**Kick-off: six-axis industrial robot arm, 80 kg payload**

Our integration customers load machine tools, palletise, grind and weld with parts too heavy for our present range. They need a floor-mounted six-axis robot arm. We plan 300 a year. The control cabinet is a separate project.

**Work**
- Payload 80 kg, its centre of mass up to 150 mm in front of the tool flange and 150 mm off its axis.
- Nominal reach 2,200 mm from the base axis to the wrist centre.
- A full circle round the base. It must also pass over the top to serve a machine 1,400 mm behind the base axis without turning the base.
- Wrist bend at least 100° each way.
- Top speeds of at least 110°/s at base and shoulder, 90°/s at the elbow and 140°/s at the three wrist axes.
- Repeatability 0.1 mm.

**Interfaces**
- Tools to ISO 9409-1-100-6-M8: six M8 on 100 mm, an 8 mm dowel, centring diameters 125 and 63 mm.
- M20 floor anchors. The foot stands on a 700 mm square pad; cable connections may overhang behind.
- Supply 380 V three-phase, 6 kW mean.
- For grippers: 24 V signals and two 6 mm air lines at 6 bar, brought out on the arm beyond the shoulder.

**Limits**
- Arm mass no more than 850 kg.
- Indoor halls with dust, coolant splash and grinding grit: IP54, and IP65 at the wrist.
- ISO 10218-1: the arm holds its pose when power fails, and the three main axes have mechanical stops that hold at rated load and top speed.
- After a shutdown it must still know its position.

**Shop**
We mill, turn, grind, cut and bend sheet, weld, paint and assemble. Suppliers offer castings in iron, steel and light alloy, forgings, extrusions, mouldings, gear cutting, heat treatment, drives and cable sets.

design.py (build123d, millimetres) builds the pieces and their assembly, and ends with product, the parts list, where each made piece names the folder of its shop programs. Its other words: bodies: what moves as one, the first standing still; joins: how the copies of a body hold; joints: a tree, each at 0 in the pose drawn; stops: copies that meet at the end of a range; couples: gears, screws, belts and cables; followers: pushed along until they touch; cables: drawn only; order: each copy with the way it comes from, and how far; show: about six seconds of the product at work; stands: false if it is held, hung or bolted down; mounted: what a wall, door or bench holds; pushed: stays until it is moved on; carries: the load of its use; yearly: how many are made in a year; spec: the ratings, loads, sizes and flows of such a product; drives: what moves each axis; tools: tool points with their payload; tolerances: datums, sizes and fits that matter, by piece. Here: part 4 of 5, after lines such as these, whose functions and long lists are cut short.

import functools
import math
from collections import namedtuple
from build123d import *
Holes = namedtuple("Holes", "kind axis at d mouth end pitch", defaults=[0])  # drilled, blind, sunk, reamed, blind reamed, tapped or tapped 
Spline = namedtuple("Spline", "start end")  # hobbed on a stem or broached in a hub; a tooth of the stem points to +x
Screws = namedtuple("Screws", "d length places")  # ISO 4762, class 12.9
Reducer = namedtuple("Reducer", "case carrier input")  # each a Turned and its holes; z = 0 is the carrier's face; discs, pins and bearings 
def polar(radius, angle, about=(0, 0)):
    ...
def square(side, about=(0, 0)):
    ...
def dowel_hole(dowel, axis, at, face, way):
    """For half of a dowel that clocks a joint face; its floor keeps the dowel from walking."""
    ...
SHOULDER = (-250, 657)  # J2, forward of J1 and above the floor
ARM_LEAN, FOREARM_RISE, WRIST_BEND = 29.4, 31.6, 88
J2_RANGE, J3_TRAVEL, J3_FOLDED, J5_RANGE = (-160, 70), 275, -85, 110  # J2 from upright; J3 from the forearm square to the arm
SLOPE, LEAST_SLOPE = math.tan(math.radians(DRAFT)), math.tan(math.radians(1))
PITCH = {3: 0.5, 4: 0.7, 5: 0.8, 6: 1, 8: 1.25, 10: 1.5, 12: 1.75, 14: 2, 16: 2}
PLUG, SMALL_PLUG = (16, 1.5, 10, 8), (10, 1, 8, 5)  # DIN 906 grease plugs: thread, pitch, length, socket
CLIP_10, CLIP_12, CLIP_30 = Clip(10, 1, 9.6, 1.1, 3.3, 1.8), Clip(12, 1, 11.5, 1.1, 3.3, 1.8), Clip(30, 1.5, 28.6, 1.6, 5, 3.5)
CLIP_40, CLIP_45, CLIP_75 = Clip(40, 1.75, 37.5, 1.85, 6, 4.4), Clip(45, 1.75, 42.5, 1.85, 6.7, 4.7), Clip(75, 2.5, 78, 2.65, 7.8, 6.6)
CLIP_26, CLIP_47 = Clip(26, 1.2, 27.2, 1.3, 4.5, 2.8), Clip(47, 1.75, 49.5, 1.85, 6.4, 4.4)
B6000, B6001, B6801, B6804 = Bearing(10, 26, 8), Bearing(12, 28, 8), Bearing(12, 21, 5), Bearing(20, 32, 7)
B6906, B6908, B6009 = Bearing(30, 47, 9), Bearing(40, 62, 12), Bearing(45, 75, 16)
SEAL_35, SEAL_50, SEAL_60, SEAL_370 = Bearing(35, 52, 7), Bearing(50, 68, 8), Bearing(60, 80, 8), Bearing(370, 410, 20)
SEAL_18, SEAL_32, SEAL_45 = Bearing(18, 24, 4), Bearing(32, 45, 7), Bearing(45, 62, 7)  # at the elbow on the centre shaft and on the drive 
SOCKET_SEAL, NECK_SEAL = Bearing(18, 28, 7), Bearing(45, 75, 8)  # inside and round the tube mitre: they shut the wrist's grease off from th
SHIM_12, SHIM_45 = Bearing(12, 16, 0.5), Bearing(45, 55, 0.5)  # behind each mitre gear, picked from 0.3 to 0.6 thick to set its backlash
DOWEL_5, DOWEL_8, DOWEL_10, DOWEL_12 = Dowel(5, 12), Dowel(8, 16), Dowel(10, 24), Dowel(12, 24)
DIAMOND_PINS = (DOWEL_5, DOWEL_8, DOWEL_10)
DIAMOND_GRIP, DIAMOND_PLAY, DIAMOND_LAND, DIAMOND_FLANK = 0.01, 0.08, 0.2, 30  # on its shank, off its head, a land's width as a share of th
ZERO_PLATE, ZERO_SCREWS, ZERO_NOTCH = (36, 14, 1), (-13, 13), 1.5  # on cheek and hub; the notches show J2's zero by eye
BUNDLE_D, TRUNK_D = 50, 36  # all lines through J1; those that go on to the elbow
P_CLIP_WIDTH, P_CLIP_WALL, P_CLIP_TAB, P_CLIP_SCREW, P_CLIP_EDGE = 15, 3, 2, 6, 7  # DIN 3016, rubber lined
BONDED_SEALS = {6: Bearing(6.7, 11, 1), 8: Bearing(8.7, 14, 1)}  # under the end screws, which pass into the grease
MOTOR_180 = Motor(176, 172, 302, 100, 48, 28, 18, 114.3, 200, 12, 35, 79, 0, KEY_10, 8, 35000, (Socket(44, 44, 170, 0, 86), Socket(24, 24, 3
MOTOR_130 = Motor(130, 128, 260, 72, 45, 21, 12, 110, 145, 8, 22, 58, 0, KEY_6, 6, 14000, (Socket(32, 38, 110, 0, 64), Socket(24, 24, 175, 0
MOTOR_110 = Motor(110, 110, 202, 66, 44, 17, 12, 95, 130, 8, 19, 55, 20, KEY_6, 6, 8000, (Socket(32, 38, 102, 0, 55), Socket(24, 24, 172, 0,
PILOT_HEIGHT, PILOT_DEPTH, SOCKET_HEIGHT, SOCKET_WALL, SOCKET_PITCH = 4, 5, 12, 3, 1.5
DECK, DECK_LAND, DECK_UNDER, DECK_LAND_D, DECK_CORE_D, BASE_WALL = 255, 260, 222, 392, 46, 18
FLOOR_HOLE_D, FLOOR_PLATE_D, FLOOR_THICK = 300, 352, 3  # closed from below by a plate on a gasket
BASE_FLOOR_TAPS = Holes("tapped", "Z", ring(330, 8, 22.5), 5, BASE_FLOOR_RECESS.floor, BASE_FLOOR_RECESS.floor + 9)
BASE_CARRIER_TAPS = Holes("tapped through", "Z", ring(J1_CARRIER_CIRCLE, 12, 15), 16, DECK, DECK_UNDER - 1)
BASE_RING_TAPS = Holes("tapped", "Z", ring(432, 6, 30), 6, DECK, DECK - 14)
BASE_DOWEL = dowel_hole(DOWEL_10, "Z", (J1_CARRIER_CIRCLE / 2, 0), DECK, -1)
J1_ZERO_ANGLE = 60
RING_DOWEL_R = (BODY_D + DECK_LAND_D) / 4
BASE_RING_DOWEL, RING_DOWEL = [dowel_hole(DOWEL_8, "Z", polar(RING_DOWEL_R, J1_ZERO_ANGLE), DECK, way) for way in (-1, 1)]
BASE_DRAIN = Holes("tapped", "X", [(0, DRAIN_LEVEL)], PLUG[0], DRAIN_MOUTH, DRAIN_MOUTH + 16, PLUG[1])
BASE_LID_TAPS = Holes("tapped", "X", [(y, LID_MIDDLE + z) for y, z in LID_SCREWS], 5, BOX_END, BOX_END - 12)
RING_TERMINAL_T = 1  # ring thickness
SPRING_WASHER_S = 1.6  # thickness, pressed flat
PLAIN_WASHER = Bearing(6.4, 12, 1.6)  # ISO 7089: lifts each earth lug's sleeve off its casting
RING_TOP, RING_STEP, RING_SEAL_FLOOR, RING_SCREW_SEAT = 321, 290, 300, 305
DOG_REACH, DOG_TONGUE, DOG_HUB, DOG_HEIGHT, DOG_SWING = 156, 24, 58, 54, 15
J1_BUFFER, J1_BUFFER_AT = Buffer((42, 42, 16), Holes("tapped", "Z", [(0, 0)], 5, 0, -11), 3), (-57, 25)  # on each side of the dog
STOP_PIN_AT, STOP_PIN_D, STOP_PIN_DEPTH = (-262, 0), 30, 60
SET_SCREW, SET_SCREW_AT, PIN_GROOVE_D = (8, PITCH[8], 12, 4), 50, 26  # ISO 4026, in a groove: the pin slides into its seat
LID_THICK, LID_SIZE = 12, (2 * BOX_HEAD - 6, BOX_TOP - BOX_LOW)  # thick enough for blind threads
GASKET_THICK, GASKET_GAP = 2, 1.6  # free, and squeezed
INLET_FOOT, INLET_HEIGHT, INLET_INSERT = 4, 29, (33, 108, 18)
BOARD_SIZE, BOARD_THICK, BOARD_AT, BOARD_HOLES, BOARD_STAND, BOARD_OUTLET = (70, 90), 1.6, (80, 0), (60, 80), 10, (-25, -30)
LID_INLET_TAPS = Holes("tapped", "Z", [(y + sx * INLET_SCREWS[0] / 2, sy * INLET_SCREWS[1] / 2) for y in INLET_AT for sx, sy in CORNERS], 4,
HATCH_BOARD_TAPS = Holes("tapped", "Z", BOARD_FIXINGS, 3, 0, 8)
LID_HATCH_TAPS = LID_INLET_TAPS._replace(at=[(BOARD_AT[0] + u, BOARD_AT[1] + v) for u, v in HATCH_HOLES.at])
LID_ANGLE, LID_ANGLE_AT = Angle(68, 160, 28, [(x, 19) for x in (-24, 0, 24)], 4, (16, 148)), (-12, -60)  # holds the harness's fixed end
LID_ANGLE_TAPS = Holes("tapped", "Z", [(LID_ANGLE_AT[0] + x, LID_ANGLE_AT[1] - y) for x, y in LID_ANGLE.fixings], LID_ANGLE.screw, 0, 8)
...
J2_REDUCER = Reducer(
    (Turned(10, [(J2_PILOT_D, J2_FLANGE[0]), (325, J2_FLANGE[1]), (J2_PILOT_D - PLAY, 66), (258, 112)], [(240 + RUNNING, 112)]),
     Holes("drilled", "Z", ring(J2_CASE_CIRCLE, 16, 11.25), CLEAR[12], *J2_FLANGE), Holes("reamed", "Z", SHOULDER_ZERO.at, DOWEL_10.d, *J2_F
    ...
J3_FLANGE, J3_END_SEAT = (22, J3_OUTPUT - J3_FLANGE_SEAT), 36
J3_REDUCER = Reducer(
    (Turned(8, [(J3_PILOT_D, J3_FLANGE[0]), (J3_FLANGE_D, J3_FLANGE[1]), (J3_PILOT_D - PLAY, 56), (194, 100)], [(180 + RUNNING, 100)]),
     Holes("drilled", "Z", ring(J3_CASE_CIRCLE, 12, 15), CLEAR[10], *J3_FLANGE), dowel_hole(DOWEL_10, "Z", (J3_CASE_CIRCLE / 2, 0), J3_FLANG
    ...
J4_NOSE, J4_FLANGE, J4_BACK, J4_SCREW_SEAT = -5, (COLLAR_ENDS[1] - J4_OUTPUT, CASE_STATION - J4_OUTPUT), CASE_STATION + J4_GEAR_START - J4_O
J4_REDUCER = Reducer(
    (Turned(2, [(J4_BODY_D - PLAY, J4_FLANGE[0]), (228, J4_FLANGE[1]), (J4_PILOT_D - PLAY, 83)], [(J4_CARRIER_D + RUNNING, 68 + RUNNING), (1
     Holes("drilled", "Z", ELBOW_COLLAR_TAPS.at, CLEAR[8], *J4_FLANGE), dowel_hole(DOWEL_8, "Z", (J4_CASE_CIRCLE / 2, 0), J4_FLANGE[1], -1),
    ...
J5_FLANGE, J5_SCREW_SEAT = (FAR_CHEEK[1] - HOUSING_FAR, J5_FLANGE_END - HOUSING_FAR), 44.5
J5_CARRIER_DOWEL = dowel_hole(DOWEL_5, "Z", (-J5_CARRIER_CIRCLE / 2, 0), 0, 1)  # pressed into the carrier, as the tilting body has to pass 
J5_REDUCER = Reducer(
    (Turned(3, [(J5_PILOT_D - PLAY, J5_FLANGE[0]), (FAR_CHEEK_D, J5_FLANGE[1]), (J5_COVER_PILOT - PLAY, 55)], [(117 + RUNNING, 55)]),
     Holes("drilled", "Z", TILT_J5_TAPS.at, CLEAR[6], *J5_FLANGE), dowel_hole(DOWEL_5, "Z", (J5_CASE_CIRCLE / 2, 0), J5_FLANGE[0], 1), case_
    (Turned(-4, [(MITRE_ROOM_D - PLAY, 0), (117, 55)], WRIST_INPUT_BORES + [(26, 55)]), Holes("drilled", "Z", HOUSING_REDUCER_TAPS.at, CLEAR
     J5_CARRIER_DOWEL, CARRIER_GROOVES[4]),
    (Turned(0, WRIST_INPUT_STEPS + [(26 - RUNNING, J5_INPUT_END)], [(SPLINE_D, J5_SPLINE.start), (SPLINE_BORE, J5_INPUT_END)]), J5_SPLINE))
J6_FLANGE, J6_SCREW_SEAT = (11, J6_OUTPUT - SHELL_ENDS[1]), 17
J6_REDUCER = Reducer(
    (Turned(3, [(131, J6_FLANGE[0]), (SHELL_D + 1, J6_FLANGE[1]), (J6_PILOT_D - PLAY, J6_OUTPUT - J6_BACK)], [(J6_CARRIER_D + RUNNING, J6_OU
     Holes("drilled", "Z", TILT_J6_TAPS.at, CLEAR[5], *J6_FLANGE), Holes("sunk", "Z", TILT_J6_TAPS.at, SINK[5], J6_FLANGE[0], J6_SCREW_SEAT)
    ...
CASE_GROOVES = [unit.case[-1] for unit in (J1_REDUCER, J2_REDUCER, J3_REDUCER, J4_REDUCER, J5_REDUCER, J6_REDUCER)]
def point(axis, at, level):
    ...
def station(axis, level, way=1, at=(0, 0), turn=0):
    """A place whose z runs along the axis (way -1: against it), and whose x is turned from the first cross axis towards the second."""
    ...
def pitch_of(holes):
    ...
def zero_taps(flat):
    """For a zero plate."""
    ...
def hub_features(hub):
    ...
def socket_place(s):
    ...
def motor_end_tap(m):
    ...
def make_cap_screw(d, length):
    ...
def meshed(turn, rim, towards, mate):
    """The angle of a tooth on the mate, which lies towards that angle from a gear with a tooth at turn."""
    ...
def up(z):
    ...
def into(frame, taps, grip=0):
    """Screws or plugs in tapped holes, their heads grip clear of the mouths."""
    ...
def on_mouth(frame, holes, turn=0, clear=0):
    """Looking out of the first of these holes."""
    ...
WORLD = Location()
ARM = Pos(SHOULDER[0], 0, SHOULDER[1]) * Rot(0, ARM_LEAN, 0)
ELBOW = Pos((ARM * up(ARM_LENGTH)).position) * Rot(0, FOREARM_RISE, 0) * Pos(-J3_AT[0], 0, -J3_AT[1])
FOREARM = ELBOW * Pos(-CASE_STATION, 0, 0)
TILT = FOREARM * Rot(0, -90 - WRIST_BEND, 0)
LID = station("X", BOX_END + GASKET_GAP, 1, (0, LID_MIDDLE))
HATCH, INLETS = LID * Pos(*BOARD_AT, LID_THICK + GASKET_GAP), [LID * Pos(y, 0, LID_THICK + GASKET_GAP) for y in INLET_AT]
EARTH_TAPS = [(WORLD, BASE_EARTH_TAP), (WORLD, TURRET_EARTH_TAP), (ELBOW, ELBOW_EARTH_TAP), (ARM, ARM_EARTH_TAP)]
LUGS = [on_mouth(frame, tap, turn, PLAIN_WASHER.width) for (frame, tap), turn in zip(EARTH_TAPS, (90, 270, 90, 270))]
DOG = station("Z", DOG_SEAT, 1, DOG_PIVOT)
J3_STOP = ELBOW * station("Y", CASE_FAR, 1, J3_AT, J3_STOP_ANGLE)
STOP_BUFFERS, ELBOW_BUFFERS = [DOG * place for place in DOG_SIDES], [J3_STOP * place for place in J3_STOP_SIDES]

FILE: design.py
ARM_BUFFERS = [Plane(point("Y", at, J2_BUFFER_Y), x_dir=point("Y", polar(1, looks + 90), 0), z_dir=point("Y", polar(1, looks), SLOPE)).location for at, looks in J2_SEATS]
PIN_SET_SCREW = station("X", STOP_PIN_AT[0] - PIN_GROOVE_D / 2 - SET_SCREW[2], -1, TURRET_PIN_TAP.at[0])
CLAMP = up(TURRET_SEAT + GASKET_GAP)
ROLL, GEAR_ROOM = FOREARM * station("X", 0), ELBOW * station("X", 0)  # z runs back along the forearm
ZERO_PLATES = [frame * station("X", flat.face, -1, flat.at, 90) for frame, flat in ((WORLD, CHEEK_FLAT), (ARM, SHOULDER_FLAT))]
DOWEL_HOLES = {DOWEL_10: [(WORLD, BASE_DOWEL), (WORLD, TURRET_DOWEL), (WORLD, CHEEK_DOWEL), (ARM, ARM_DOWELS[0]), (ELBOW, DRUM_DOWEL), (ARM, ARM_DOWELS[1])],
               DOWEL_8: [(ELBOW, ELBOW_DOWEL), (FOREARM, FOREARM_ROOT_DOWEL), (FOREARM, FOREARM_FRONT_DOWEL), (TILT, dowel_hole(DOWEL_8, "Z", TOOL_DOWEL.at[0], J6_OUTPUT, -1)),
                         (station("Z", 0, turn=J1_ZERO_ANGLE), BASE_RING_DOWEL._replace(at=[(RING_DOWEL_R, 0)])), (ROLL, COLLAR_DOWEL)],
               DOWEL_12: [(ELBOW, hole) for hole in ELBOW_STOP_DOWELS],
               DOWEL_5: [(FOREARM * station("Y", HOUSING_FAR), J5_CARRIER_DOWEL), (TILT, TILT_J5_DOWEL), (TILT, TILT_J6_DOWEL)]}
DOWELS = {dowel: [on_mouth(frame, hole, clear=-dowel.length / 2) for frame, hole in holes] for dowel, holes in DOWEL_HOLES.items()}
PEDESTAL = station("Z", TURRET_SEAT, 1, J1_MOTOR_AT)
POST = station("Z", TURRET_TOP, 1, POST_AT, 90)
LID_BRACKET = LID * station("Z", 0, -1, LID_ANGLE_AT)
P_CLIPS = [LID_BRACKET * station("Y", 0, -1, LID_ANGLE.clip, 180), POST * station("Y", 0, -1, POST_ANGLE.clip, 90),
           *[ARM * station("Y", ARM_BOSS_FACE, -1, at, 180) for at in ARM_CLIP_TAPS.at]]
BRACKET, JUNCTION = ELBOW * station("Z", CASE_TOP, 1, BRACKET_AT), ELBOW * station("Z", CASE_TOP, 1, JUNCTION_AT)
HUBS = [ARM * station("Y", HUB_OUTER, 1, hub.at) for hub in (J2_HUB, J3_HUB)]
PANEL = [BRACKET * station("X", -BRACKET_SIZE[0] / 2, -1, (y, BRACKET_SIZE[2] / 2)) for y in (USER_SOCKET_AT, *AIR_AT)]
SOCKET_FIXINGS = [PANEL[0] * Pos(at) for at in square(USER_SOCKET.spacing)]

# the reducers, J1 to J6
UNITS = [up(DECK), station("Y", J2_OUTPUT, -1, SHOULDER), ELBOW * station("Y", J3_OUTPUT, -1, J3_AT), ROLL * up(J4_OUTPUT),
         FOREARM * station("Y", HOUSING_FAR), TILT * station("Z", J6_OUTPUT, -1)]
J2_CARRIER, J5_CASE = ARM * station("Y", J2_OUTPUT, -1), TILT * station("Y", HOUSING_FAR)
J3_CARRIER = ARM * station("Y", J3_OUTPUT, -1, J3_HUB.at)

# the wrist's shafts, each turned so that its teeth mesh
MITRE_STEP = 180 / SMALL_MITRE.teeth
SIDE_TURN = MITRE_STEP - 90 - WRIST_BEND
CROSS_TURN = meshed(meshed(SIDE_TURN, SIDE_RIM, 90, SIDE_RIM), SIDE_RIM, 90, SIDE_RIM)
BEND_SHAFT = FOREARM * station("Y", 0, 1, turn=180 / LARGE_MITRE.teeth)
SIDE_SHAFT, CROSS_SHAFT = TILT * station("Y", 0, -1, turn=SIDE_TURN), TILT * station("Y", 0, -1, (0, CROSS_STATION), CROSS_TURN)
IDLER = TILT * station("Y", 0, -1, (0, SIDE_PITCH), meshed(SIDE_TURN, SIDE_RIM, 90, SIDE_RIM))
TOOL_SHAFT = TILT * station("Z", CROSS_STATION, 1, turn=MITRE_STEP - CROSS_TURN)
MITRE_SHAFTS = [ROLL, SIDE_SHAFT, CROSS_SHAFT, TOOL_SHAFT]
CARRIERS = [FOREARM * station("Y", 0, -1), TILT * station("Y", 0, -1, (0, CROSS_STATION))]

# the motors, J1 to J6: cases turned for their sockets, rotors for their gears
WRIST_RIMS = {"J4": (J4_GEAR_RIM, J4_PINION_RIM), "J5": (TUBE_GEAR_RIM, MOTOR_GEAR_RIM), "J6": (SHAFT_GEAR_RIM, MOTOR_GEAR_RIM)}
MOTOR_SIZES = [MOTOR_180, MOTOR_180, MOTOR_130, MOTOR_110, MOTOR_110, MOTOR_110]
STATORS = [station("Z", J1_MOTOR_FACE, -1, J1_MOTOR_AT), station("Y", 0, 1, SHOULDER, 270), ELBOW * station("Y", J3_MOTOR_FACE, 1, J3_AT),
           *[ELBOW * station("X", CASE_LENGTH, -1, at, turn) for at, turn in zip(WRIST_MOTORS.values(), (90, 90, 180))]]

ROTORS = [station("Z", J1_MOTOR_FACE, -1, J1_MOTOR_AT, meshed(0, J1_GEAR_RIM, J1_MOTOR_ANGLE, J1_PINION_RIM)), station("Y", 0, 1, SHOULDER), STATORS[2],
          *[ELBOW * station("X", CASE_LENGTH, -1, WRIST_MOTORS[j], meshed(0, rim, WRIST_MOTOR_ANGLES[j], mate)) for j, (rim, mate) in WRIST_RIMS.items()]]
LARGE, MIDDLE, SMALL = slice(0, 2), slice(2, 3), slice(3, 6)
PLUGS = [[stator * socket_place(s) for s in m.sockets] for stator, m in zip(STATORS, MOTOR_SIZES)]
GEAR_ENDS = [CASE_LENGTH - plane for plane in (J4_PLANE, J5_PLANE, J5_PLANE)]  # from the wrist motors' faces


def screws(length, *sets):
    """A set is a frame, its tapped holes and the thickness that is clamped."""
    return Screws(sets[0][1].d, length, [place for frame, taps, grip in sets for place in into(frame, taps, grip)])


def cap_screw(name):
    return make_cap_screw(SCREWS[name].d, SCREWS[name].length)


def end_screw(axis, head):
    """In a motor's shaft, its head that far from the motor's face."""
    m = MOTOR_SIZES[axis - 1]
    return ROTORS[axis - 1], motor_end_tap(m), head - m.shaft_length


END_SEATS = [PINION_DROP + J1_PINION.bores[1][1], J2_OUTPUT - J2_END_SEAT, J3_OUTPUT - J3_END_SEAT - J3_MOTOR_FACE]  # of J1 to J3, from their motors' faces
# Every screw is set with anaerobic locker, which also seals the threads that break into a grease room or the base; the film isn't drawn
SCREWS = {
    "J1 carrier screw": screws(100, (WORLD, BASE_CARRIER_TAPS, J1_SCREW_SEAT)),
    "Seal ring screw": screws(60, (WORLD, BASE_RING_TAPS, RING_SCREW_SEAT - DECK)),
    "Lid screw": screws(20, (WORLD, BASE_LID_TAPS, GASKET_GAP + LID_THICK)),
    "Floor screw": screws(12, (WORLD, BASE_FLOOR_TAPS, GASKET_GAP + FLOOR_THICK)),
    "Earth screw": screws(12, *[(frame, tap, PLAIN_WASHER.width + RING_TERMINAL_T + SPRING_WASHER_S) for frame, tap in EARTH_TAPS]),
    "Inlet screw": screws(12, (LID, LID_INLET_TAPS, GASKET_GAP + INLET_FOOT)),
    "Hatch screw": screws(20, (LID, LID_HATCH_TAPS, GASKET_GAP + LID_THICK)),
    "Board screw": screws(6, (HATCH, HATCH_BOARD_TAPS, BOARD_STAND + BOARD_THICK)),
    "J1 gear screw": screws(25, (UNITS[0], J1_REDUCER.input[1], J1_GEAR_HOLES.mouth)),
    "Turret screw": screws(100, (UNITS[0], J1_REDUCER.case[1], TURRET_SEAT - TURRET_LOW)),
    "Pedestal screw": screws(90, (WORLD, TURRET_PEDESTAL_TAPS, PEDESTAL_RECESS)),
    "Large motor screw": screws(35, (PEDESTAL, PEDESTAL_MOTOR_TAPS, MOTOR_180.plate), (WORLD, CHEEK_MOTOR_TAPS, MOTOR_180.plate)),
    "Large end screw": screws(55, *[end_screw(axis, END_SEATS[axis - 1] + BONDED_SEALS[8].width) for axis in (1, 2)]),
    "Post screw": screws(12, (WORLD, TURRET_POST_TAPS, COVER_THICK)),
    "Lid bracket screw": screws(10, (LID, LID_ANGLE_TAPS, COVER_THICK)),
    "Clip screw": Screws(P_CLIP_SCREW, 12, [clip * up(P_CLIP_TAB) for clip in P_CLIPS]),
    "Clamp screw": screws(16, (WORLD, TURRET_CLAMP_TAPS, GASKET_GAP + CLAMP_FLANGE)),
    "Saddle screw": screws(50, (CLAMP, JAW_TAPS, JAW_REACH + JAW_GAP / 2)),
    "Stop buffer screw": screws(12, *[(place, J1_BUFFER.taps, J1_BUFFER.floor) for place in STOP_BUFFERS]),
    "Arm buffer screw": screws(20, *[(place, J2_BUFFER.taps, J2_BUFFER.floor) for place in ARM_BUFFERS]),
    "Elbow buffer screw": screws(16, *[(place, J3_BUFFER.taps, J3_BUFFER.floor) for place in ELBOW_BUFFERS]),
    "Zero plate screw": screws(6, (WORLD, zero_taps(CHEEK_FLAT), ZERO_PLATE[2]), (ARM, zero_taps(SHOULDER_FLAT), ZERO_PLATE[2])),
    "Stop block screw": screws(40, (ELBOW, ELBOW_STOP_TAPS, J3_STOP_SINKS.end)),
    "J2 case screw": screws(45, (WORLD, CHEEK_CASE_TAPS, J2_FLANGE[1] - J2_FLANGE[0])),
    "J2 carrier screw": screws(65, (J2_CARRIER, J2_REDUCER.carrier[1], J2_HUB.floor - J2_OUTPUT)),
    "J3 carrier screw": screws(50, (J3_CARRIER, J3_REDUCER.carrier[1], J3_HUB.floor - J3_OUTPUT)),
    "Hub cover screw": screws(10, *[(ARM, hub_features(hub).cover_taps, COVER_THICK) for hub in (J2_HUB, J3_HUB)]),
    "J3 case screw": screws(35, (ELBOW, DRUM_CASE_TAPS, J3_FLANGE[1] - J3_FLANGE[0])),
    "J3 end screw": screws(50, end_screw(3, END_SEATS[2] + BONDED_SEALS[6].width)),
    "Small motor screw": screws(25, (ELBOW, DRUM_MOTOR_TAPS, MOTOR_130.plate), (ELBOW, ELBOW_MOTOR_TAPS, MOTOR_110.plate)),
    "J4 end screw": screws(40, end_screw(4, GEAR_ENDS[0] + END_WASHER.steps[0][1])),
    "Small end screw": screws(20, *[end_screw(axis, GEAR_ENDS[1] + END_WASHER.steps[0][1]) for axis in (5, 6)]),
    "Bracket screw": screws(10, (ELBOW, ELBOW_TOP_TAPS._replace(at=ELBOW_TOP_TAPS.at[:4]), BRACKET_THICK), (ELBOW, ELBOW_TOP_TAPS._replace(at=ELBOW_TOP_TAPS.at[4:]), JUNCTION_EAR)),
    "Socket screw": Screws(SOCKET_NUT[0], 8, [place * up(USER_SOCKET.thick) for place in SOCKET_FIXINGS]),
    "Collar screw": screws(90, (ELBOW, ELBOW_COLLAR_TAPS, CASE_STATION - COLLAR_SINKS.end)),
    "J4 carrier screw": screws(90, (FOREARM, FOREARM_ROOT_TAPS, J4_SCREW_SEAT)),
    "J4 gear screw": screws(40, (UNITS[3], J4_REDUCER.input[1], J4_GEAR_END - J4_GEAR_START)),
    "Wrist screw": screws(40, (FOREARM, FOREARM_WRIST_TAPS, WRIST_FLANGE[1] - WRIST_FLANGE[0])),
    "J5 carrier screw": screws(55, (FOREARM, HOUSING_REDUCER_TAPS, J5_SCREW_SEAT)),
    "J5 case screw": screws(35, (TILT, TILT_J5_TAPS, GREASE_COVER_SINKS.end - FAR_CHEEK[1])),
    "Bearing carrier screw": screws(12, *[(frame, taps, CARRIER_FLANGE + HOUSING_NEAR) for frame, taps in ((FOREARM, HOUSING_CARRIER_TAPS), (TILT, TILT_CARRIER_TAPS))]),
    "J6 case screw": screws(30, (TILT, TILT_J6_TAPS, J6_FLANGE[1] - J6_SCREW_SEAT)),
    "Tool flange screw": screws(25, (UNITS[5], J6_REDUCER.carrier[1], TOOL_SINKS.end - J6_OUTPUT)),
    "Wrist cover screw": screws(12, (TILT, TILT_COVER_TAPS, COVER_Y[1] - COVER_SINKS.end)),
}
GREASE_PORTS = [*into(WORLD, TURRET_PORTS), *into(WORLD, CHEEK_PORTS), *into(PEDESTAL, PEDESTAL_PORT), *into(ELBOW, DRUM_PORTS), *into(ELBOW, ELBOW_PORT), *into(ELBOW, ELBOW_DRAIN),
                *[place for hub in (J2_HUB, J3_HUB) for place in into(ARM, hub_features(hub).access)], *into(WORLD, BASE_DRAIN, -2)]
SMALL_PORTS = [*[place for hub in (J2_HUB, J3_HUB) for place in into(ARM, hub_features(hub).ports)], *into(FOREARM, HOUSING_PORT, -2),
               *into(TILT * station("Y", 0), GREASE_COVER_PORT), *[place for port in TILT_PORTS for place in into(TILT, port, -4)], *into(TILT, TILT_POCKET_PORTS)]
CASES = [*UNITS[:4], J5_CASE, UNITS[5]]
SHAFT_BEARINGS = [shaft * up(z) for shaft in MITRE_SHAFTS[:3] for z in CROSS_BEARINGS]
NECK_BEARINGS = [ROLL * up(NECK_SHOULDER + k * B6009.width) for k in (0, 1)]
SHAFT_CLIP_PLACES = [*[shaft * up(SHAFT_CLIP) for shaft in MITRE_SHAFTS[:3]], ROLL * up(CENTRE_CLIP)]
NOSE_CLIP_PLACES = [IDLER * up(IDLER_CLIP), *[shaft * up(STEM_SPLINE.end) for shaft in MITRE_SHAFTS[1:]], BEND_SHAFT * up(BEND_SPLINE.end), GEAR_ROOM * up(SHAFT_GEAR_END)]
SHIM_PLACES = [*[shaft * up(SHAFT_SHOULDER - SHIM_12.width) for shaft in MITRE_SHAFTS], BEND_SHAFT * up(HOUSING_FAR - SHIM_12.width)]


# ================================================================ the product
IRON, GEAR_STEEL, SHAFT_STEEL, ALUMINIUM, SHEET = "ductile iron", "case-hardening steel 16MnCr5", "alloy steel 42CrMo4", "aluminium 6061-T6", "mild steel S235"
WHITE, BLACK, BRIGHT, DARK = "white paint", "#2b2b2d paint", "bright steel", "blackened steel"
MADE = {
    "Base": (IRON, WHITE), "Seal ring": ("aluminium A356", WHITE), "Cable tube": ("steel C45", BRIGHT), "Stop pin": (SHAFT_STEEL, WHITE), "Stop dog": ("structural steel S355", WHITE),
    "Stop buffer": ("TPU", "grey rubber"), "Base lid": (ALUMINIUM, WHITE), "Lid gasket": ("rubber NBR", "black rubber"), "Battery board": ("FR4", "green plastic"),
    "Cable bung": ("rubber NBR", "black rubber"), "Floor plate": (SHEET, WHITE), "Floor gasket": ("rubber NBR", "black rubber"),
    "Battery hatch": (ALUMINIUM, WHITE), "Hatch gasket": ("rubber NBR", "black rubber"),
    "J1 centre gear": (GEAR_STEEL, BRIGHT), "J1 pinion": (GEAR_STEEL, BRIGHT), "Turret": (IRON, WHITE), "Motor pedestal": (IRON, WHITE), "Harness post": (SHEET, WHITE),
    "Upper arm": (IRON, WHITE), "Shoulder cover": (SHEET, WHITE), "Elbow cover": (SHEET, WHITE), "Elbow housing": (IRON, WHITE), "Connector bracket": (SHEET, WHITE),
    "Motor gear": (GEAR_STEEL, BRIGHT), "J4 pinion": (GEAR_STEEL, BRIGHT), "End washer": ("steel C45", DARK), "J4 centre gear": (GEAR_STEEL, BRIGHT),
    "Tube gear": (GEAR_STEEL, BRIGHT), "Shaft gear": (GEAR_STEEL, BRIGHT), "Root collar": (IRON, WHITE), "Forearm": (IRON, WHITE),
    "Drive tube": (SHAFT_STEEL, BRIGHT), "Centre shaft": (SHAFT_STEEL, BRIGHT), "Wrist housing": (IRON, WHITE), "Tilting body": (IRON, WHITE),
    "Wrist cover": (ALUMINIUM, "#2f6fc1 paint"), "Grease cover": (ALUMINIUM, WHITE), "Tool flange": (SHAFT_STEEL, DARK), "Mitre shaft": (GEAR_STEEL, BRIGHT),
    "Tube mitre": (GEAR_STEEL, BRIGHT), "Bend mitre": (GEAR_STEEL, BRIGHT), "Bearing carrier": ("steel C45", BRIGHT), "Side gear": (GEAR_STEEL, BRIGHT),
    "Idler gear": (GEAR_STEEL, BRIGHT), "Idler pin": (SHAFT_STEEL, BRIGHT), "Dog pivot": (SHAFT_STEEL, WHITE), "Arm buffer": ("TPU", "grey rubber"), "J3 stop block": ("steel C45", DARK),
    "Cable guide": ("acetal (POM)", "white plastic"), "Tube guide": ("acetal (POM)", "white plastic"), "Harness clamp": (ALUMINIUM, WHITE), "Harness bracket": (SHEET, WHITE),
    "Zero plate": ("stainless steel 304", BRIGHT), "Gear spacer": ("steel C45", BRIGHT), "Elbow buffer": ("TPU", "grey rubber"),
    "Clamp saddle": (ALUMINIUM, WHITE), "Clamp gasket": ("rubber NBR", "black rubber"), "Tube liner": ("acetal (POM)", "white plastic"),
}
MOTORS = {"Large": (MOTOR_180, 7.5, 48, 72), "Middle": (MOTOR_130, 3, 14.3, 20), "Small": (MOTOR_110, 1.8, 6, 10)}  # kW, rated N m, brake N m
MOTOR_PARTS = {"stator": (0.7, BLACK), "rotor": (0.2, BRIGHT), "brake": (0.09, "zinc steel"), "encoder": (0.01, "black plastic")}  # share of the mass, finish
# Ratio, rated N m, the tilting moment that the main bearings allow (twice that in an emergency stop), and grams. At full load the controller holds J3 to
# 6 rad/s2 and the flange to 8 m/s2: J4 then tilts with 2,340 N m, and J1 with 11,000 at J2's peak torque
REDUCERS = [(J1_REDUCER, J1_RATIO, 3100, 11500, (18500, 37500, 4000)), (J2_REDUCER, J2_RATIO, 4900, 11000, (17000, 39000, 1200)), (J3_REDUCER, J3_RATIO, 2000, 4000, (7000, 17500, 700)),
            (J4_REDUCER, J4_RATIO, 480, 2400, (4400, 11200, 2400)), (J5_REDUCER, J5_RATIO, 400, 1200, (1800, 4000, 160)), (J6_REDUCER, J6_RATIO, 340, 1200, (1900, 4400, 180))]
EARTH_LUG = "crimp ring terminal M6, yellow, 4-6 mm2"
OPEN_BEARINGS, SEALED_BEARINGS = {"6000": B6000, "6001": B6001}, {"6009": B6009, "6801": B6801, "6804": B6804, "6906": B6906, "6908": B6908}
SEALS = {f"Seal {b.bore}": b for b in (SEAL_18, SEAL_32, SEAL_35, SEAL_45, SEAL_50, SEAL_60, SEAL_370)} | {"Socket seal": SOCKET_SEAL, "Neck seal": NECK_SEAL}
O_RINGS = {f"O-ring {g.bore}": g for g in [*CARRIER_GROOVES, *CASE_GROOVES, ELBOW_MOTOR_GROOVES[0], HOUSING_GROOVE, PEDESTAL_GLAND, CARRIER_GLAND]}


def xyz(vector):
    return [round(v, 4) + 0 for v in vector]


def thread(male, d, pitch, start, end):
    return {"male": male, "d": d, "pitch": pitch, "from": xyz(start), "to": xyz(end)}


def on_axis(male, d, pitch, start, end):
    return thread(male, d, pitch, (0, 0, start), (0, 0, end))


def tapped(*features):
    return [thread(False, f.d, pitch_of(f), point(f.axis, at, f.mouth), point(f.axis, at, f.end)) for f in features if isinstance(f, Holes) and "tapped" in f.kind for at in f.at]


def bought(name, finish, grams, material="steel", threads=(), **more):
    return {"bought": name, "finish": finish, "material": material, "grams": round(grams, 1), **({"threads": list(threads)} if threads else {}), **more}


def ring_grams(bore, outside, width, density):
    return math.pi / 4 * (outside**2 - bore**2) * width * density / 1000

def piece_list():
    pieces = {name: {"folder": name.lower().replace(" ", "_"), "material": material, "finish": finish} for name, (material, finish) in MADE.items()}
    pieces["Upper arm"]["inside"] = "dark grey paint"
    for size, (m, power, torque, brake) in MOTORS.items():
        threads = {"stator": [thread(True, s.d - 2 * SOCKET_WALL, SOCKET_PITCH, socket_place(s).position, (socket_place(s) * up(SOCKET_HEIGHT)).position) for s in m.sockets],
                   "rotor": tapped(motor_end_tap(m))}
        name = f"AC servo motor, {m.flange} flange, 380 V, {power} kW, {torque} N m, with 24 V brake of {brake} N m, shaft seal, thermal protector and absolute encoder"
        pieces |= {f"{size} motor {part}": bought(name, finish, share * m.grams, threads=threads.get(part, ())) for part, (share, finish) in MOTOR_PARTS.items()}
    for name, s, kind in (("Large power plug", MOTOR_180.sockets[0], "M40, 7 pins, 75 A"), ("Small power plug", MOTOR_110.sockets[0], "M23, 7 pins, 30 A"), ("Encoder plug", MOTOR_110.sockets[1], "10 pins, 5 A")):
        pieces[name] = bought(f"keyed angled circular plug, {kind}", BLACK, s.d**2 * s.height / 600, "aluminium", [on_axis(False, s.d - 2 * SOCKET_WALL, SOCKET_PITCH, 0, SOCKET_HEIGHT)])
    for k, (unit, ratio, rated, tilting, grams) in enumerate(REDUCERS, 1):
        name = f"cycloidal reducer with main bearings and seal, {ratio} to 1, {rated} N m, tilting moment {tilting} N m" + ", input splined to order" * isinstance(unit.input[-1], Spline)
        for part, shape, mass in zip(unit._fields, unit, grams):
            pieces[f"J{k} reducer {part}"] = bought(name, WHITE if part == "case" else BRIGHT, mass, threads=tapped(*shape))
    for part, share in (("inner", 0.3), ("outer", 0.7)):
        pieces |= {f"Bearing {number} {part}": {"bought": f"BEARING {number}"} for number in OPEN_BEARINGS}
        for number, b in SEALED_BEARINGS.items():
            pieces[f"Bearing {number} {part}"] = bought(f"sealed ball bearing {number}, {b.bore} x {b.outside} x {b.width}, greased for life", BRIGHT, share * ring_grams(*b, 5.2))
    for name, b in SEALS.items():
        pieces[name] = bought(f"rotary shaft seal {b.bore} x {b.outside} x {b.width}, type A, nbr", "black rubber", ring_grams(*b, 2.2), "rubber")
    for b in (SHIM_12, SHIM_45):
        pieces[f"Shim {b.bore}"] = bought(f"shim ring {b.bore} x {b.outside} x {b.width}, steel", BRIGHT, ring_grams(*b, 7.85))
    for d in (BUNDLE_D, TRUNK_D):
        pieces[f"Cable clip {d}"] = bought(f"rubber-lined P-clip DIN 3016, {d} x {P_CLIP_WIDTH}, for M{P_CLIP_SCREW}", "black rubber", 0.7 * d)
    for d, length in DOWELS:
        diamond = bought(f"diamond locating pin, hardened, press-in shank {d} m6 x {length // 2}, head {d - DIAMOND_PLAY:g} x {length // 2}", BRIGHT, ring_grams(0, d, length, 6.3))
        pieces[f"Dowel {d}"] = diamond if (d, length) in DIAMOND_PINS else {"bought": f"ISO2338 {d}x{length}"}
    pieces |= {name: {"bought": f"ORING {g.bore}x{g.cord}"} for name, g in O_RINGS.items()}
    for d, b in BONDED_SEALS.items():
        pieces[f"Bonded seal {d}"] = bought(f"bonded seal M{d}, {b.bore} x {b.outside} x {b.width}, nitrile, 400 bar", "zinc steel", ring_grams(*b, 5.5))
    for clip in (CLIP_10, CLIP_12, CLIP_26, CLIP_30, CLIP_40, CLIP_45, CLIP_47, CLIP_75):
        kind = "shaft circlip DIN 471" if clip.groove < clip.d else "bore circlip DIN 472"
        pieces[f"Circlip {clip.d}"] = bought(f"{kind} {clip.d} x {clip.thick}, groove {clip.groove} x {clip.slot}", DARK, clip.d * clip.thick * clip.back / 50, "spring steel", flexible=True)
    for name, (d, pitch, length, socket) in (("Grease plug", PLUG), ("Small plug", SMALL_PLUG)):
        pieces[name] = bought(f"taper screw plug DIN906 M{d}x{pitch}, steel, hexagon socket {socket}", "zinc steel", d**2 * length / 200, SHEET, [on_axis(True, d, pitch, 0, -length)])
    f = AIR_UNION
    pieces["Air union"] = bought(f"push-in bulkhead union, 6 mm tube, 10 bar, M{f.thread}x{f.pitch}", "nickel", 2 * f.thread, "brass", [on_axis(True, f.thread, f.pitch, 0, -f.length)])
    pieces["Air union nut"] = bought(f"hex lock nut M{f.thread}x{f.pitch}, {f.nut} across flats, {f.nut_height} high", "nickel", f.thread**2 / 80, "brass", [on_axis(False, f.thread, f.pitch, 0, f.nut_height)])
    pieces |= {name: {"bought": f"ISO4762 M{d}x{length}", "finish": DARK if "motor" in name else "zinc steel"} for name, (d, length, _) in SCREWS.items()}
    return pieces | {
        "Needle bearing": bought("drawn cup needle bearing HK5020, 50 x 58 x 20", BRIGHT, 70),
        "Key 4x16": bought("parallel key DIN6885 A 4 x 4 x 16, steel C45", BRIGHT, 1.8, "steel C45"),
        "Eye plug": bought("screw plug DIN908 M20x1.5, steel, hexagon socket 10", "zinc steel", 42, SHEET, [on_axis(True, *EYE_PLUG[:2], 0, -EYE_PLUG[2])]),
        "Pin set screw": {"bought": f"ISO4026 M{SET_SCREW[0]}x{SET_SCREW[2]}", "finish": "zinc steel"},
        "Clip nut": {"bought": f"ISO4032 M{P_CLIP_SCREW}", "finish": "zinc steel"},
        "User socket": bought("circular panel socket with square flange, 12 pins, 24 V 2 A, with cap", "black plastic", 50, "aluminium"),
        "Socket nut": {"bought": f"ISO4032 M{SOCKET_NUT[0]}", "finish": "zinc steel"},
        "Power inlet": bought("heavy-duty bulkhead connector, size 24 B, 500 V 70 A, clip-in contact modules, keyed", "grey paint", 330, "aluminium"),
        "Signal inlet": bought("heavy-duty bulkhead connector, size 24 B, clip-in signal and air modules, keyed", "grey paint", 300, "aluminium"),
        "Inlet gasket": bought("flange gasket for a size 24 B bulkhead housing, NBR", "black rubber", 5, "rubber"),
        "Earth lug": bought(EARTH_LUG, "tin", 1.87, "copper, tinned"), "Earth lug sleeve": bought(EARTH_LUG, "yellow plastic", 0.19, "pvc"),
        "Earth washer": {"bought": "ISO7089 M6", "finish": "zinc steel"},
        "Spring washer": bought("spring lock washer M6, DIN 7980, square section, 6.1 x 9.9 x 1.6", "zinc steel", 0.5, "zinc steel"),
        "Cover ring": bought("O-ring 124 x 2, NBR, laid in an oblong groove", "black rubber", 1.5, "rubber"),
        "Standoff": bought("brass board spacer, male and female, M3 x 10", "brass", 2.2, "brass",
                           [on_axis(True, 3, PITCH[3], 0, -6), on_axis(False, 3, PITCH[3], BOARD_STAND, BOARD_STAND - 6)]),
        "Grommet": bought(f"split rubber grommet for a {GROMMET_HOLE} mm hole, {GROMMET_HOLE} x {GROMMET_BORE}, {COVER_THICK} mm panel", "black rubber", 8, "rubber", flexible=True),
        "Junction box": bought("potted junction box of the harness, with strain reliefs, 500 V", "light grey paint", 420, "aluminium"),
    }


def copies(name, *numbers):
    """The copies with these numbers, or all screws of a kind."""
    return [f"{name}-{k}" for k in numbers or range(1, len(SCREWS[name].places) + 1)]


def first(*names):
    return [f"{name}-1" for name in names]


def motor(axis, *parts):
    size, number = [("Large", 1), ("Large", 2), ("Middle", 1), ("Small", 1), ("Small", 2), ("Small", 3)][axis - 1]
    return [f"{size} motor {part}-{number}" for part in parts or MOTOR_PARTS]


def motor_plugs(axis):
    return [f"Large power plug-{axis}" if axis < 3 else f"Small power plug-{axis - 2}", f"Encoder plug-{axis}"]


def motor_cases(*axes):
    return [name for axis in axes for name in motor(axis, "stator", "brake", "encoder") + motor_plugs(axis)]


def all_of(*names):
    return [copy for name in names for copy in copies(name)]


def reducer(axis, *parts):
    return first(*[f"J{axis} reducer {part}" for part in parts or Reducer._fields])


def earth_joint(k):
    return [f"{name}-{k}" for name in ("Earth washer", "Earth lug", "Earth lug sleeve", "Spring washer", "Earth screw")]


def bearing(number, *numbers):
    return copies(f"Bearing {number} inner", *numbers) + copies(f"Bearing {number} outer", *numbers)


BODIES = {
    "base": first("Base"),
    "stop dog": [*first("Stop dog"), *copies("Stop buffer", 1, 2), *copies("Stop buffer screw")],
    "turret": [*first("Turret", "Stop pin", "Motor pedestal", "Harness post", "Seal 60", "O-ring 315", "O-ring 281", "O-ring 72"), *copies("Seal 50", 1, 2),
               *first("Needle bearing", "Cable bung", "Harness clamp", "Clamp saddle", "Clamp gasket", "Eye plug", "Zero plate", "Cable clip 36", "Pin set screw"), "Clip screw-2", "Clip nut-2",
               *copies("Zero plate screw", 1, 2), *copies("Arm buffer", 1, 2), *copies("Dowel 10", 2, 3), *all_of("Clamp screw", "Saddle screw", "Arm buffer screw"),
               *earth_joint(2), *reducer(1, "case"), *reducer(2, "case"), *motor_cases(1, 2), *all_of("Turret screw", "Pedestal screw", "Large motor screw", "Post screw", "J2 case screw"), *copies("Grease plug", *range(1, 6))],
    "J1 input": [*reducer(1, "input"), *first("J1 centre gear"), *copies("J1 gear screw")],
    "J1 rotor": [*motor(1, "rotor"), *first("J1 pinion", "Large end screw", "Bonded seal 8")],
    "J2 rotor": [*motor(2, "rotor"), *reducer(2, "input"), "Large end screw-2", "Bonded seal 8-2"],
    "upper arm": [*first("Upper arm", "Shoulder cover", "Elbow cover", "O-ring 165", "O-ring 105"), *reducer(2, "carrier"), *reducer(3, "carrier"), *copies("Grommet", 1, 2),
                  *earth_joint(4), *copies("Cable clip 36", 2, 3), *copies("Clip screw", 3, 4), "Zero plate-2", *copies("Zero plate screw", 3, 4), *copies("Dowel 10", 4, 6),
                  *all_of("J2 carrier screw", "J3 carrier screw", "Hub cover screw"), *copies("Small plug", 1, 2, 3, 4), *copies("Grease plug", 10, 11)],
    "elbow": [*first("Elbow housing", "Root collar", "Connector bracket", "Junction box", "Seal 35", "Bearing 6804 outer", "User socket"), *copies("Socket nut", 1, 2, 3, 4), *copies("Air union", 1, 2),
              *copies("Air union nut", 1, 2), *reducer(3, "case"), *reducer(4, "case"), *motor_cases(3, 4, 5, 6), *copies("O-ring 100", 1, 2, 3), *copies("Grease plug", *range(6, 10)),
              *first("O-ring 215", "O-ring 181"), *earth_joint(3), *all_of("J3 case screw", "Small motor screw", "Bracket screw", "Socket screw", "Collar screw", "Stop block screw"),
              "J3 stop block-1", *copies("Elbow buffer", 1, 2), *copies("Elbow buffer screw"), "Dowel 10-5", *copies("Dowel 8", 1, 6), *copies("Dowel 12", 1, 2)],
    "J3 rotor": [*motor(3, "rotor"), *reducer(3, "input"), *first("J3 end screw", "Bonded seal 6")],
    "J4 rotor": [*motor(4, "rotor"), *first("J4 pinion", "End washer", "J4 end screw")],
    "J5 rotor": [*motor(5, "rotor"), *first("Motor gear", "Small end screw"), "End washer-2"],
    "J6 rotor": [*motor(6, "rotor"), "Motor gear-2", "Small end screw-2", "End washer-3"],
    "J4 input": [*reducer(4, "input"), *first("J4 centre gear", "Bearing 6906 outer", "Circlip 47"), *copies("J4 gear screw")],
    "forearm": [*first("Forearm", "Wrist housing", "Bearing carrier", "Bearing 6908 inner", "Circlip 40", "Circlip 75", "O-ring 145", "O-ring 108", "O-ring 96", "O-ring 42"),
                "Small plug-5", *reducer(4, "carrier"), *reducer(5, "carrier"), *first("Seal 32", "Neck seal", "Tube guide", "Dowel 5"), *copies("Dowel 8", 2, 3),
                *copies("Bearing 6009 outer", 1, 2), *copies("Bearing 6001 outer", 3, 4), *all_of("J4 carrier screw", "Wrist screw", "J5 carrier screw"), *copies("Bearing carrier screw", 1, 2, 3, 4)],
    "drive tube": [*first("Drive tube", "Tube gear", "Tube mitre", "Bearing 6906 inner", "Circlip 30", "Circlip 45"), *copies("Key 4x16", 1, 2), *copies("Bearing 6009 inner", 1, 2),
                   *copies("Bearing 6001 outer", 1, 2), *first("Seal 18", "Socket seal", "Shim 45", "Gear spacer", "Bearing 6801 outer")],
    "centre shaft": [*copies("Centre shaft", 1, 2), *first("Shaft gear", "Mitre shaft", "Bearing 6801 inner", "Bearing 6804 inner", "Shim 12"), *copies("Circlip 12", 1, 4), "Circlip 10-6",
                     *copies("Bearing 6001 inner", 1, 2)],
    "J5 input": [*reducer(5, "input"), *first("Bend mitre"), "Circlip 10-5", "Shim 12-5"],
    "tilting body": [*first("Tilting body", "Wrist cover", "Grease cover", "Idler pin", "Bearing 6908 outer", "Bearing 6000 inner", "Circlip 10"), "Bearing carrier-2", *reducer(5, "case"),
                     "Cover ring-1", "O-ring 42-2", *copies("O-ring 129", 1, 2), *copies("Small plug", *range(6, 11)), "Seal 45-1", *copies("Dowel 5", 2, 3),
                     *reducer(6, "case"), *copies("Bearing 6001 outer", 5, 6), *all_of("J5 case screw", "J6 case screw", "Wrist cover screw"), *copies("Bearing carrier screw", 5, 6, 7, 8)],
    "side shaft": ["Mitre shaft-2", "Side gear-1", "Shim 12-2", "Circlip 12-2", "Circlip 10-2", *copies("Bearing 6001 inner", 3, 4)],
    "idler": first("Idler gear", "Bearing 6000 outer", "Circlip 26"),
    "cross shaft": ["Mitre shaft-3", "Side gear-2", "Shim 12-3", "Circlip 12-3", "Circlip 10-3", *copies("Bearing 6001 inner", 5, 6)],
    "J6 input": [*reducer(6, "input"), "Mitre shaft-4", "Circlip 10-4", "Shim 12-4"],
    "flange": [*first("Tool flange"), *reducer(6, "carrier"), "O-ring 75-1", "Dowel 8-4", *copies("Tool flange screw")],
}


def heading(frame, way=(0, 0, 1)):
    return xyz((frame * Pos(way)).position - frame.position)


def hinge(name, on, moves, frame, *travel, **more):
    """About the frame's z."""
    return {"name": name, "type": "hinge", "on": on, "moves": moves, "at": xyz(frame.position), "axis": heading(frame), **({"range": list(travel)} if travel else {}), **more}


def shaft(body, on, frame):
    return hinge(body, on, body, frame)


J3_POSE = FOREARM_RISE - ARM_LEAN
JOINTS = [
    hinge("J1", "base", "turret", WORLD, -180, 180),
    hinge("J2", "turret", "upper arm", ROTORS[1], *[round(end - ARM_LEAN, 1) for end in J2_RANGE]),
    hinge("J3", "upper arm", "elbow", ROTORS[2], round(J3_FOLDED - J3_POSE, 1), round(J3_FOLDED + J3_TRAVEL - J3_POSE, 1)),
    hinge("J4", "elbow", "forearm", ROLL, -360, 360),
    hinge("J5", "forearm", "tilting body", BEND_SHAFT, WRIST_BEND - J5_RANGE, WRIST_BEND + J5_RANGE),
    hinge("J6", "tilting body", "flange", TILT, -360, 360),
    hinge("stop dog", "base", "stop dog", DOG, -DOG_SWING, DOG_SWING),
    shaft("J1 input", "turret", WORLD), shaft("J1 rotor", "turret", ROTORS[0]), shaft("J2 rotor", "turret", ROTORS[1]),
    *[shaft(f"J{k + 1} rotor", "elbow", ROTORS[k]) for k in range(2, 6)], shaft("J4 input", "elbow", ROLL),
    shaft("drive tube", "forearm", ROLL), shaft("centre shaft", "forearm", ROLL), shaft("side shaft", "forearm", SIDE_SHAFT),
    shaft("J5 input", "tilting body", BEND_SHAFT), shaft("idler", "tilting body", IDLER), shaft("cross shaft", "tilting body", CROSS_SHAFT), shaft("J6 input", "tilting body", TOOL_SHAFT),
]


def geared(follows, drive, ratio, follower, driver):
    return {"follows": follows, "drive": drive, "ratio": ratio, "between": [follower, driver]}


def reduced(axis, follows, ratio):
    return geared(follows, f"J{axis}", ratio, *reducer(axis, "input", "carrier")) | {"unit": True}


# The wrist is driven from behind the elbow, so it is a differential: the J5 and J6 motors also make 1.25 turns for each turn of J4, and the
# J6 motor 1.25 for each turn of J5. Each couple here has one driver, and so holds while the joints before it stand still
WRIST_STAGE = WRIST_GEAR_TEETH / MOTOR_GEAR_TEETH
COUPLES = [
    reduced(1, "J1 input", -J1_RATIO), geared("J1 rotor", "J1 input", J1_GEAR_TEETH / J1_PINION_TEETH, "J1 pinion-1", "J1 centre gear-1"),
    reduced(2, "J2 rotor", J2_RATIO), reduced(3, "J3 rotor", -J3_RATIO),
    reduced(4, "J4 input", J4_RATIO), geared("J4 rotor", "J4 input", J4_GEAR_TEETH / J4_PINION_TEETH, "J4 pinion-1", "J4 centre gear-1"),
    reduced(5, "J5 input", -J5_RATIO - 1), geared("drive tube", "J5", J5_RATIO, "Tube mitre-1", "Bend mitre-1"), geared("J5 rotor", "drive tube", WRIST_STAGE, "Motor gear-1", "Tube gear-1"),
    reduced(6, "J6 input", J6_RATIO), geared("cross shaft", "J6 input", -1, "Mitre shaft-3", "Mitre shaft-4"), geared("idler", "cross shaft", -1, "Idler gear-1", "Side gear-2"),
    geared("side shaft", "idler", -1, "Side gear-1", "Idler gear-1"), geared("centre shaft", "side shaft", -1, "Mitre shaft-1", "Mitre shaft-2"),
    geared("J6 rotor", "centre shaft", WRIST_STAGE, "Motor gear-2", "Shaft gear-1"),
]
# The motors give their rated torque to 1,500 rpm (the middle one to 2,000, the small ones to 3,000) and reach 3,000 rpm on short moves; J2 holds 4,620 N m at full load and reach
SPEEDS, PEAK = (127.5, 127.5, 104, 177, 155, 187), 2  # degrees a second, at 3,000 rpm of each motor; motors and reducers bear twice their rating to speed up
REDUCER_EFFICIENCY, MESH_EFFICIENCY = 0.88, 0.98
GEAR_STAGES = [(J1_GEAR_TEETH / J1_PINION_TEETH, 1), (1, 0), (1, 0), (J4_GEAR_TEETH / J4_PINION_TEETH, 1), (WRIST_STAGE, 2), (WRIST_STAGE, 5)]  # before each reducer: ratio, meshes


def servo(axis):
    """Rated at what the motor gives through its gearing, or at what the reducer bears if that is less."""
    (_, ratio, bears, *_), (stage, meshes) = REDUCERS[axis - 1], GEAR_STAGES[axis - 1]
    torque = next(torque for m, _, torque, _ in MOTORS.values() if m == MOTOR_SIZES[axis - 1])
    rated = min(bears, math.floor(torque * stage * MESH_EFFICIENCY**meshes * ratio * REDUCER_EFFICIENCY))
    coupled = {"with": f"J{axis - 1}"} if axis > 4 else {}  # the J6 motor turns with J4 as well as with J5
    return {"joint": f"J{axis}", "by": motor(axis, "stator", "rotor"), "rated": rated, "peak": PEAK * rated, "speed": SPEEDS[axis - 1], "brake": True, **coupled}


DOWELLED = {10: ["Base", "Turret", "Turret", "Upper arm", "Elbow housing", "Upper arm"], 8: ["Elbow housing", "Forearm", "Forearm", "J6 reducer carrier", "Base", "Root collar"],
            12: ["Elbow housing", "Elbow housing"], 5: ["J5 reducer carrier", "Tilting body", "Tilting body"]}
JOINS = [["Cable tube-1", "Base-1", "press"], ["Dog pivot-1", "Base-1", "press"], ["Idler pin-1", "Tilting body-1", "press"], ["Idler gear-1", "Bearing 6000 outer-1", "press"],
         ["Bearing 6906 outer-1", "J4 centre gear-1", "press"], ["Bearing 6908 outer-1", "Tilting body-1", "press"],
         *[[f"Bearing 6001 inner-{k}", f"Mitre shaft-{(k + 1) // 2}", "press"] for k in range(1, 7)],
         ["Seal 370-1", "Seal ring-1", "press"], ["Seal 60-1", "Turret-1", "press"], ["Seal 50-1", "Motor pedestal-1", "press"], ["Seal 50-2", "Turret-1", "press"], ["Seal 35-1", "Elbow housing-1", "press"],
         ["Seal 18-1", "Drive tube-1", "press"], ["Seal 32-1", "J4 reducer carrier-1", "press"], ["Seal 45-1", "Tilting body-1", "press"], ["Needle bearing-1", "Motor pedestal-1", "press"],
         ["Socket seal-1", "Tube mitre-1", "press"], ["Neck seal-1", "Wrist housing-1", "press"], ["Bearing 6801 inner-1", "Centre shaft-1", "press"], ["Bearing 6804 inner-1", "Shaft gear-1", "press"],
         *[[f"Dowel {d}-{k}", f"{link}-1", "press"] for d, links in DOWELLED.items() for k, link in enumerate(links, 1)],
         ["Clamp saddle-1", "Cable bung-1", "clamp"]]


# ---------------------------------------------------------------- order of assembly
def put(names, frame, travel, way=(0, 0, 1)):
    """It comes from that way of the frame."""
    return {"put": [names] if isinstance(names, str) else names, "from": heading(frame, way), "travel": travel}


def drive(name, *numbers, clear=20):
    """Screws that go in the same way."""
    _, length, places = SCREWS[name]
    return put(copies(name, *numbers), places[numbers[0] - 1 if numbers else 0], length + clear)


def bench(name, start, *steps):
    return {"group": name, "steps": [{"put": [start] if isinstance(start, str) else start}, *steps]}


ACROSS, DOWN = (1, 0, 0), (0, 0, -1)


def plug_in(*axes):
    return [put(name, place, 40) for axis in axes for name, place in zip(motor_plugs(axis), PLUGS[axis - 1])]


def fill(first_plug, last_plug):
    return [put(f"Grease plug-{k}", GREASE_PORTS[k - 1], 40) for k in range(first_plug, last_plug + 1)]


def earth(k, travel=40):
    washer, lug, sleeve, spring, _ = earth_joint(k)
    return [put(names, LUGS[k - 1], travel) for names in (washer, [lug, sleeve], spring)] + [drive("Earth screw", k, clear=travel)]


def pin(dowel, k):
    return put(f"Dowel {dowel.d}-{k}", DOWELS[dowel][k - 1], 50)


def buffers(name, places):
    """Both buffers of a stop, each with its screws."""
    count = len(SCREWS[f"{name} screw"].places) // 2
    return [step for k, place in enumerate(places) for step in (put(f"{name}-{k + 1}", place, 30), drive(f"{name} screw", *range(k * count + 1, (k + 1) * count + 1), clear=40))]


def zero_plate(k):
    return [put(f"Zero plate-{k}", ZERO_PLATES[k - 1], 20), drive("Zero plate screw", 2 * k - 1, 2 * k)]


def clip_on(k, name, travel):
    return [put(name, P_CLIPS[k - 1], travel), drive("Clip screw", k, clear=travel), *[put(f"Clip nut-{k}", P_CLIPS[k - 1], 15, DOWN)] * (k < 3)]


def wrist_motor(axis, gear_name, screw):
    rotor = ROTORS[axis - 1]
    return [bench(f"J{axis} motor", motor(axis), put(gear_name, rotor, 60), put(f"End washer-{axis - 3}", rotor, 20), screw),
            put(f"O-ring 100-{axis - 3}", rotor, 20, DOWN), put(f"@J{axis} motor", rotor, 120, DOWN), drive("Small motor screw", *range(4 * axis - 11, 4 * axis - 7), clear=240)]


def mitre_cartridge(k, holder):
    """A mitre shaft on two bearings, closed by its circlip."""
    frame = MITRE_SHAFTS[k - 1]
    return [holder, put(bearing(6001, 2 * k - 1), frame, 30, DOWN), put(f"Shim 12-{k}", frame, 30, DOWN), put(f"Mitre shaft-{k}", frame, 90, DOWN),
            put(bearing(6001, 2 * k), frame, 80), put(f"Circlip 12-{k}", frame, 70)]


def along(name, frame, *moves):
    """It comes by several straight moves, given from its place outward."""
    return {"put": [name], "path": [heading(frame, move) for move in moves]}


def lay_key(name, frame):
    return along(name, frame, (4, 0, 0), (0, 0, 60))


def side_gear(k):
    frame = MITRE_SHAFTS[k - 1]
    return [put(f"Side gear-{k - 1}", frame, 50), put(f"Circlip 10-{k}", frame, 40)]


def hub_cover_steps(k, name):
    return [put([*copies("Small plug", 2 * k - 1, 2 * k), f"Grease plug-{k + 9}"], HUBS[k - 1], 110), put(f"{name}-1", HUBS[k - 1], 40),
            drive("Hub cover screw", *range(6 * k - 5, 6 * k + 1)), put(f"Grommet-{k}", HUBS[k - 1], 20)]


BASE_STEPS = [
    bench("base", "Base-1", put("Cable guide-1", WORLD, 100), put("Cable tube-1", WORLD, 100), put("Tube liner-1", WORLD, 190), put("Floor gasket-1", WORLD, 30, DOWN), put("Floor plate-1", WORLD, 30, DOWN), drive("Floor screw")),
    {"put": ["@base"]}, bench("dog", "Stop dog-1", *buffers("Stop buffer", STOP_BUFFERS)), put("@dog", WORLD, 80), put("Dog pivot-1", WORLD, 130), *fill(12, 12),
    pin(DOWEL_10, 1), pin(DOWEL_8, 5), put("O-ring 265-1", WORLD, 170), put(reducer(1), WORLD, 170), drive("J1 carrier screw"), put("Seal ring-1", WORLD, 170), drive("Seal ring screw"), put("Seal 370-1", WORLD, 120),
    put("J1 centre gear-1", WORLD, 70), drive("J1 gear screw"), put("O-ring 315-1", WORLD, 100), *earth(1),
]
TURRET_STEPS = [
    bench("turret", "Turret-1", put("Stop pin-1", WORLD, 80, DOWN), put("Pin set screw-1", PIN_SET_SCREW, 30), put("Seal 50-2", ROTORS[1], 60, DOWN), pin(DOWEL_10, 2), pin(DOWEL_10, 3),
          *buffers("Arm buffer", ARM_BUFFERS), *zero_plate(1)),
    put("@turret", WORLD, 160), drive("Turret screw"), put("Seal 60-1", WORLD, 40), put("Eye plug-1", WORLD, 30), put("Clamp gasket-1", WORLD, 20), put("Harness clamp-1", WORLD, 20), drive("Clamp screw"),
    bench("pedestal", "Motor pedestal-1", put("O-ring 72-1", WORLD, 20, DOWN), put("Needle bearing-1", WORLD, 110), put("Seal 50-1", WORLD, 40)), put("@pedestal", WORLD, 40), drive("Pedestal screw"),
    put("Harness post-1", WORLD, 20), drive("Post screw"), *fill(1, 5), *earth(2),
    bench("J1 motor", motor(1), put("J1 pinion-1", ROTORS[0], 90), put("Bonded seal 8-1", ROTORS[0], 20), drive("Large end screw", 1)),
    put("@J1 motor", WORLD, 160), drive("Large motor screw", 1, 2, 3, 4, clear=300),
    put("O-ring 281-1", ROTORS[1], 50), put(reducer(2), ROTORS[1], 140), drive("J2 case screw"), put("O-ring 165-1", ROTORS[1], 20),
    bench("upper arm", "Upper arm-1", pin(DOWEL_10, 4), pin(DOWEL_10, 6), *zero_plate(2)), put("@upper arm", ROTORS[1], 120), drive("J2 carrier screw", clear=60),
    put(motor(2), ROTORS[1], 120, DOWN), drive("Large motor screw", 5, 6, 7, 8, clear=300), put("Bonded seal 8-2", ROTORS[1], 180), drive("Large end screw", 2, clear=170),
]
ELBOW_STEPS = [
    bench("forearm tube", "Forearm-1", pin(DOWEL_8, 2), pin(DOWEL_8, 3)),
    bench("centre shaft", "Centre shaft-1", put(bearing(6801, 1), ROLL, 40), put("Circlip 12-4", ROLL, 30), put("Centre shaft-2", ROLL, 30)),
    bench("shaft gear", "Shaft gear-1", put(bearing(6804, 1), ROLL, 20)),
    bench("forearm", reducer(4), put("Seal 32-1", ROLL, 20, DOWN), put("O-ring 145-1", ROLL, 20, DOWN), put("O-ring 181-1", ROLL, 50), put("@forearm tube", ROLL, 30, DOWN), drive("J4 carrier screw"),
          put("J4 centre gear-1", ROLL, 30), drive("J4 gear screw"), put(bearing(6906, 1), ROLL, 30), put("Circlip 47-1", ROLL, 20), put("Drive tube-1", ROLL, 760, DOWN), put("Tube guide-1", ROLL, 80, DOWN),
          put("Key 4x16-1", ROLL, 90, ACROSS), put("Gear spacer-1", ROLL, 50), lay_key("Key 4x16-2", ROLL), put("Tube gear-1", ROLL, 40), put("Circlip 30-1", ROLL, 20),
          put("@centre shaft", ROLL, 820), put("Seal 18-1", ROLL, 50), put("@shaft gear", ROLL, 40), put("Circlip 10-6", ROLL, 20)),
    bench("J3 stop", "J3 stop block-1", *buffers("Elbow buffer", ELBOW_BUFFERS)), bench("collar", "Root collar-1", pin(DOWEL_8, 6)),
    bench("elbow", "Elbow housing-1", put("Seal 35-1", ROTORS[2], 40, DOWN), *fill(6, 9), pin(DOWEL_8, 1), pin(DOWEL_10, 5), pin(DOWEL_12, 1), pin(DOWEL_12, 2), put("@J3 stop", J3_STOP, 30), drive("Stop block screw"),
          put("@forearm", ROLL, 140, DOWN), put("@collar", ROLL, 730, DOWN), drive("Collar screw"),
          *wrist_motor(4, "J4 pinion-1", drive("J4 end screw")), *wrist_motor(5, "Motor gear-1", drive("Small end screw", 1)), *wrist_motor(6, "Motor gear-2", drive("Small end screw", 2)),
          put("O-ring 215-1", ROTORS[2], 40), put(reducer(3), ROTORS[2], 130), drive("J3 case screw"), put(motor(3), ROTORS[2], 100, DOWN), drive("Small motor screw", 1, 2, 3, 4, clear=280),
          put("O-ring 105-1", ROTORS[2], 20), *earth(3), put("Connector bracket-1", BRACKET, 30), drive("Bracket screw", 1, 2, 3, 4, clear=70),
          put("User socket-1", PANEL[0], 30), drive("Socket screw"), put(copies("Socket nut", 1, 2, 3, 4), PANEL[0], 130, DOWN),
          put(copies("Air union", 1, 2), PANEL[1], 30), put(copies("Air union nut", 1, 2), PANEL[1], 130, DOWN)),
    put("@elbow", ROTORS[2], 80, DOWN), drive("J3 carrier screw", clear=60), put("Bonded seal 6-1", ROTORS[2], 180), drive("J3 end screw", clear=170),
]
